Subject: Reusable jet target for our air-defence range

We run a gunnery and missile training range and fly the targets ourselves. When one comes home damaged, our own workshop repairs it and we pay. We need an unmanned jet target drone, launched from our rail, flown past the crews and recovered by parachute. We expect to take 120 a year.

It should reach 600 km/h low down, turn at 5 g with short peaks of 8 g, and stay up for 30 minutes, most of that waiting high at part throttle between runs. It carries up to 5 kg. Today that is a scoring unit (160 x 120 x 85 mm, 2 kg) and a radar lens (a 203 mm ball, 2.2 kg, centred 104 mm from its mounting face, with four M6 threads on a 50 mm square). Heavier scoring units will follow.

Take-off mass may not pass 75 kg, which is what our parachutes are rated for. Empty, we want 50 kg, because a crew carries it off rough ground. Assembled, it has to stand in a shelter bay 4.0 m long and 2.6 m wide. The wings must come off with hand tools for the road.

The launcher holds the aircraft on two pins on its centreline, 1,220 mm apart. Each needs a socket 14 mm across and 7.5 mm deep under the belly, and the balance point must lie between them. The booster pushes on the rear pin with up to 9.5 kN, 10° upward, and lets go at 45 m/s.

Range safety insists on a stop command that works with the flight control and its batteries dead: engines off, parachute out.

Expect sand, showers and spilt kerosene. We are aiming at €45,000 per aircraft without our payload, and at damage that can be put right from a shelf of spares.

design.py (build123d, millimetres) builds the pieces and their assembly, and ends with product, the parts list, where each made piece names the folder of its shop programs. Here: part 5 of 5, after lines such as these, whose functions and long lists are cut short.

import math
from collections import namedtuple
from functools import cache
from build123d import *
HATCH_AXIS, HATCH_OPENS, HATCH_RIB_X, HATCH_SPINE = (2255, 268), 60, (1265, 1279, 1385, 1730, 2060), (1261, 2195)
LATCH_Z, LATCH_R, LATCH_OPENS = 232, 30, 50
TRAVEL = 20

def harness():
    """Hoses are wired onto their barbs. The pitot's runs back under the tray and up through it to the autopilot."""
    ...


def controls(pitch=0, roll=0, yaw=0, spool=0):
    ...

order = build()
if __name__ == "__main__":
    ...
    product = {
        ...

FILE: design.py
        # Flight rail, 11.1 V, 16 A peak: the two inner packs -> power board (a fuse and diodes each, then a transistor that conducts unless the master switch is closed to OFF)
        #   -> one 4-core lead to each of the four flight servos (4 A peak each; driver and encoder are in the servo), the wings' through their root plugs; each ends in a plug at its servo.
        # Avionics rail, 5 V, 1.5 A: the board's regulator -> autopilot -> radio and satellite antenna; the autopilot's serial bus runs through the board to the servos.
        # Engine rails, 11.1 V, 20 A while starting: each outer pack -> its arming plug on the flank -> its engine controller -> pump, and starter, igniter, valves and sensors in one lead to the engine.
        # Safety rail, 11.1 V, 3 A: the receiver's own battery -> the third arming plug -> receiver -> latch servo. Throttle passes through this receiver, whose stop command shuts both pumps and opens the hatch.
        #   That plug's other two poles switch the scoring unit. With the three plugs out, pumps, starters and igniters are dead, and the packs are charged through the sockets.
        # Fuel: vent -> rear tank -> 10 mm transfer line -> front tank -> on each side air trap -> filter and cock -> pump -> engine. Filling runs the other way: filler -> tee -> air traps -> tanks.
        #   A flight ends when the engine controllers' fuel count shows both tanks empty; the upper half of each air trap is the reserve, and the lower half stays in the nose as trim.
        # Bridle: four legs of 6 mm aramid cord, from the bag straight down through the bay's open floor to the saddles' eyes.
        "cables": harness(),
        "order": order,
        "tolerances": {"together": [["Saddle", "Centre spar"]]},
        "show": [
            {"move": controls(pitch=TRAVEL, spool=360), "seconds": 0.9},
            {"move": controls(pitch=-TRAVEL, spool=1080), "seconds": 1.1},
            {"move": controls(roll=TRAVEL, yaw=TRAVEL, spool=1800), "seconds": 0.9},
            {"move": controls(roll=-TRAVEL, yaw=-TRAVEL, spool=2520), "seconds": 1.1},
            {"move": {**controls(spool=2880), "latch": LATCH_OPENS}, "seconds": 0.8},
            {"move": {"hatch": HATCH_OPENS}, "seconds": 1.2},
        ],
        "spec": {"size": [2300, 3600, None], "grams": 50000, "volts": 11.1, "run_hours": 0.5, "use": "aircraft, outdoor"},
    }
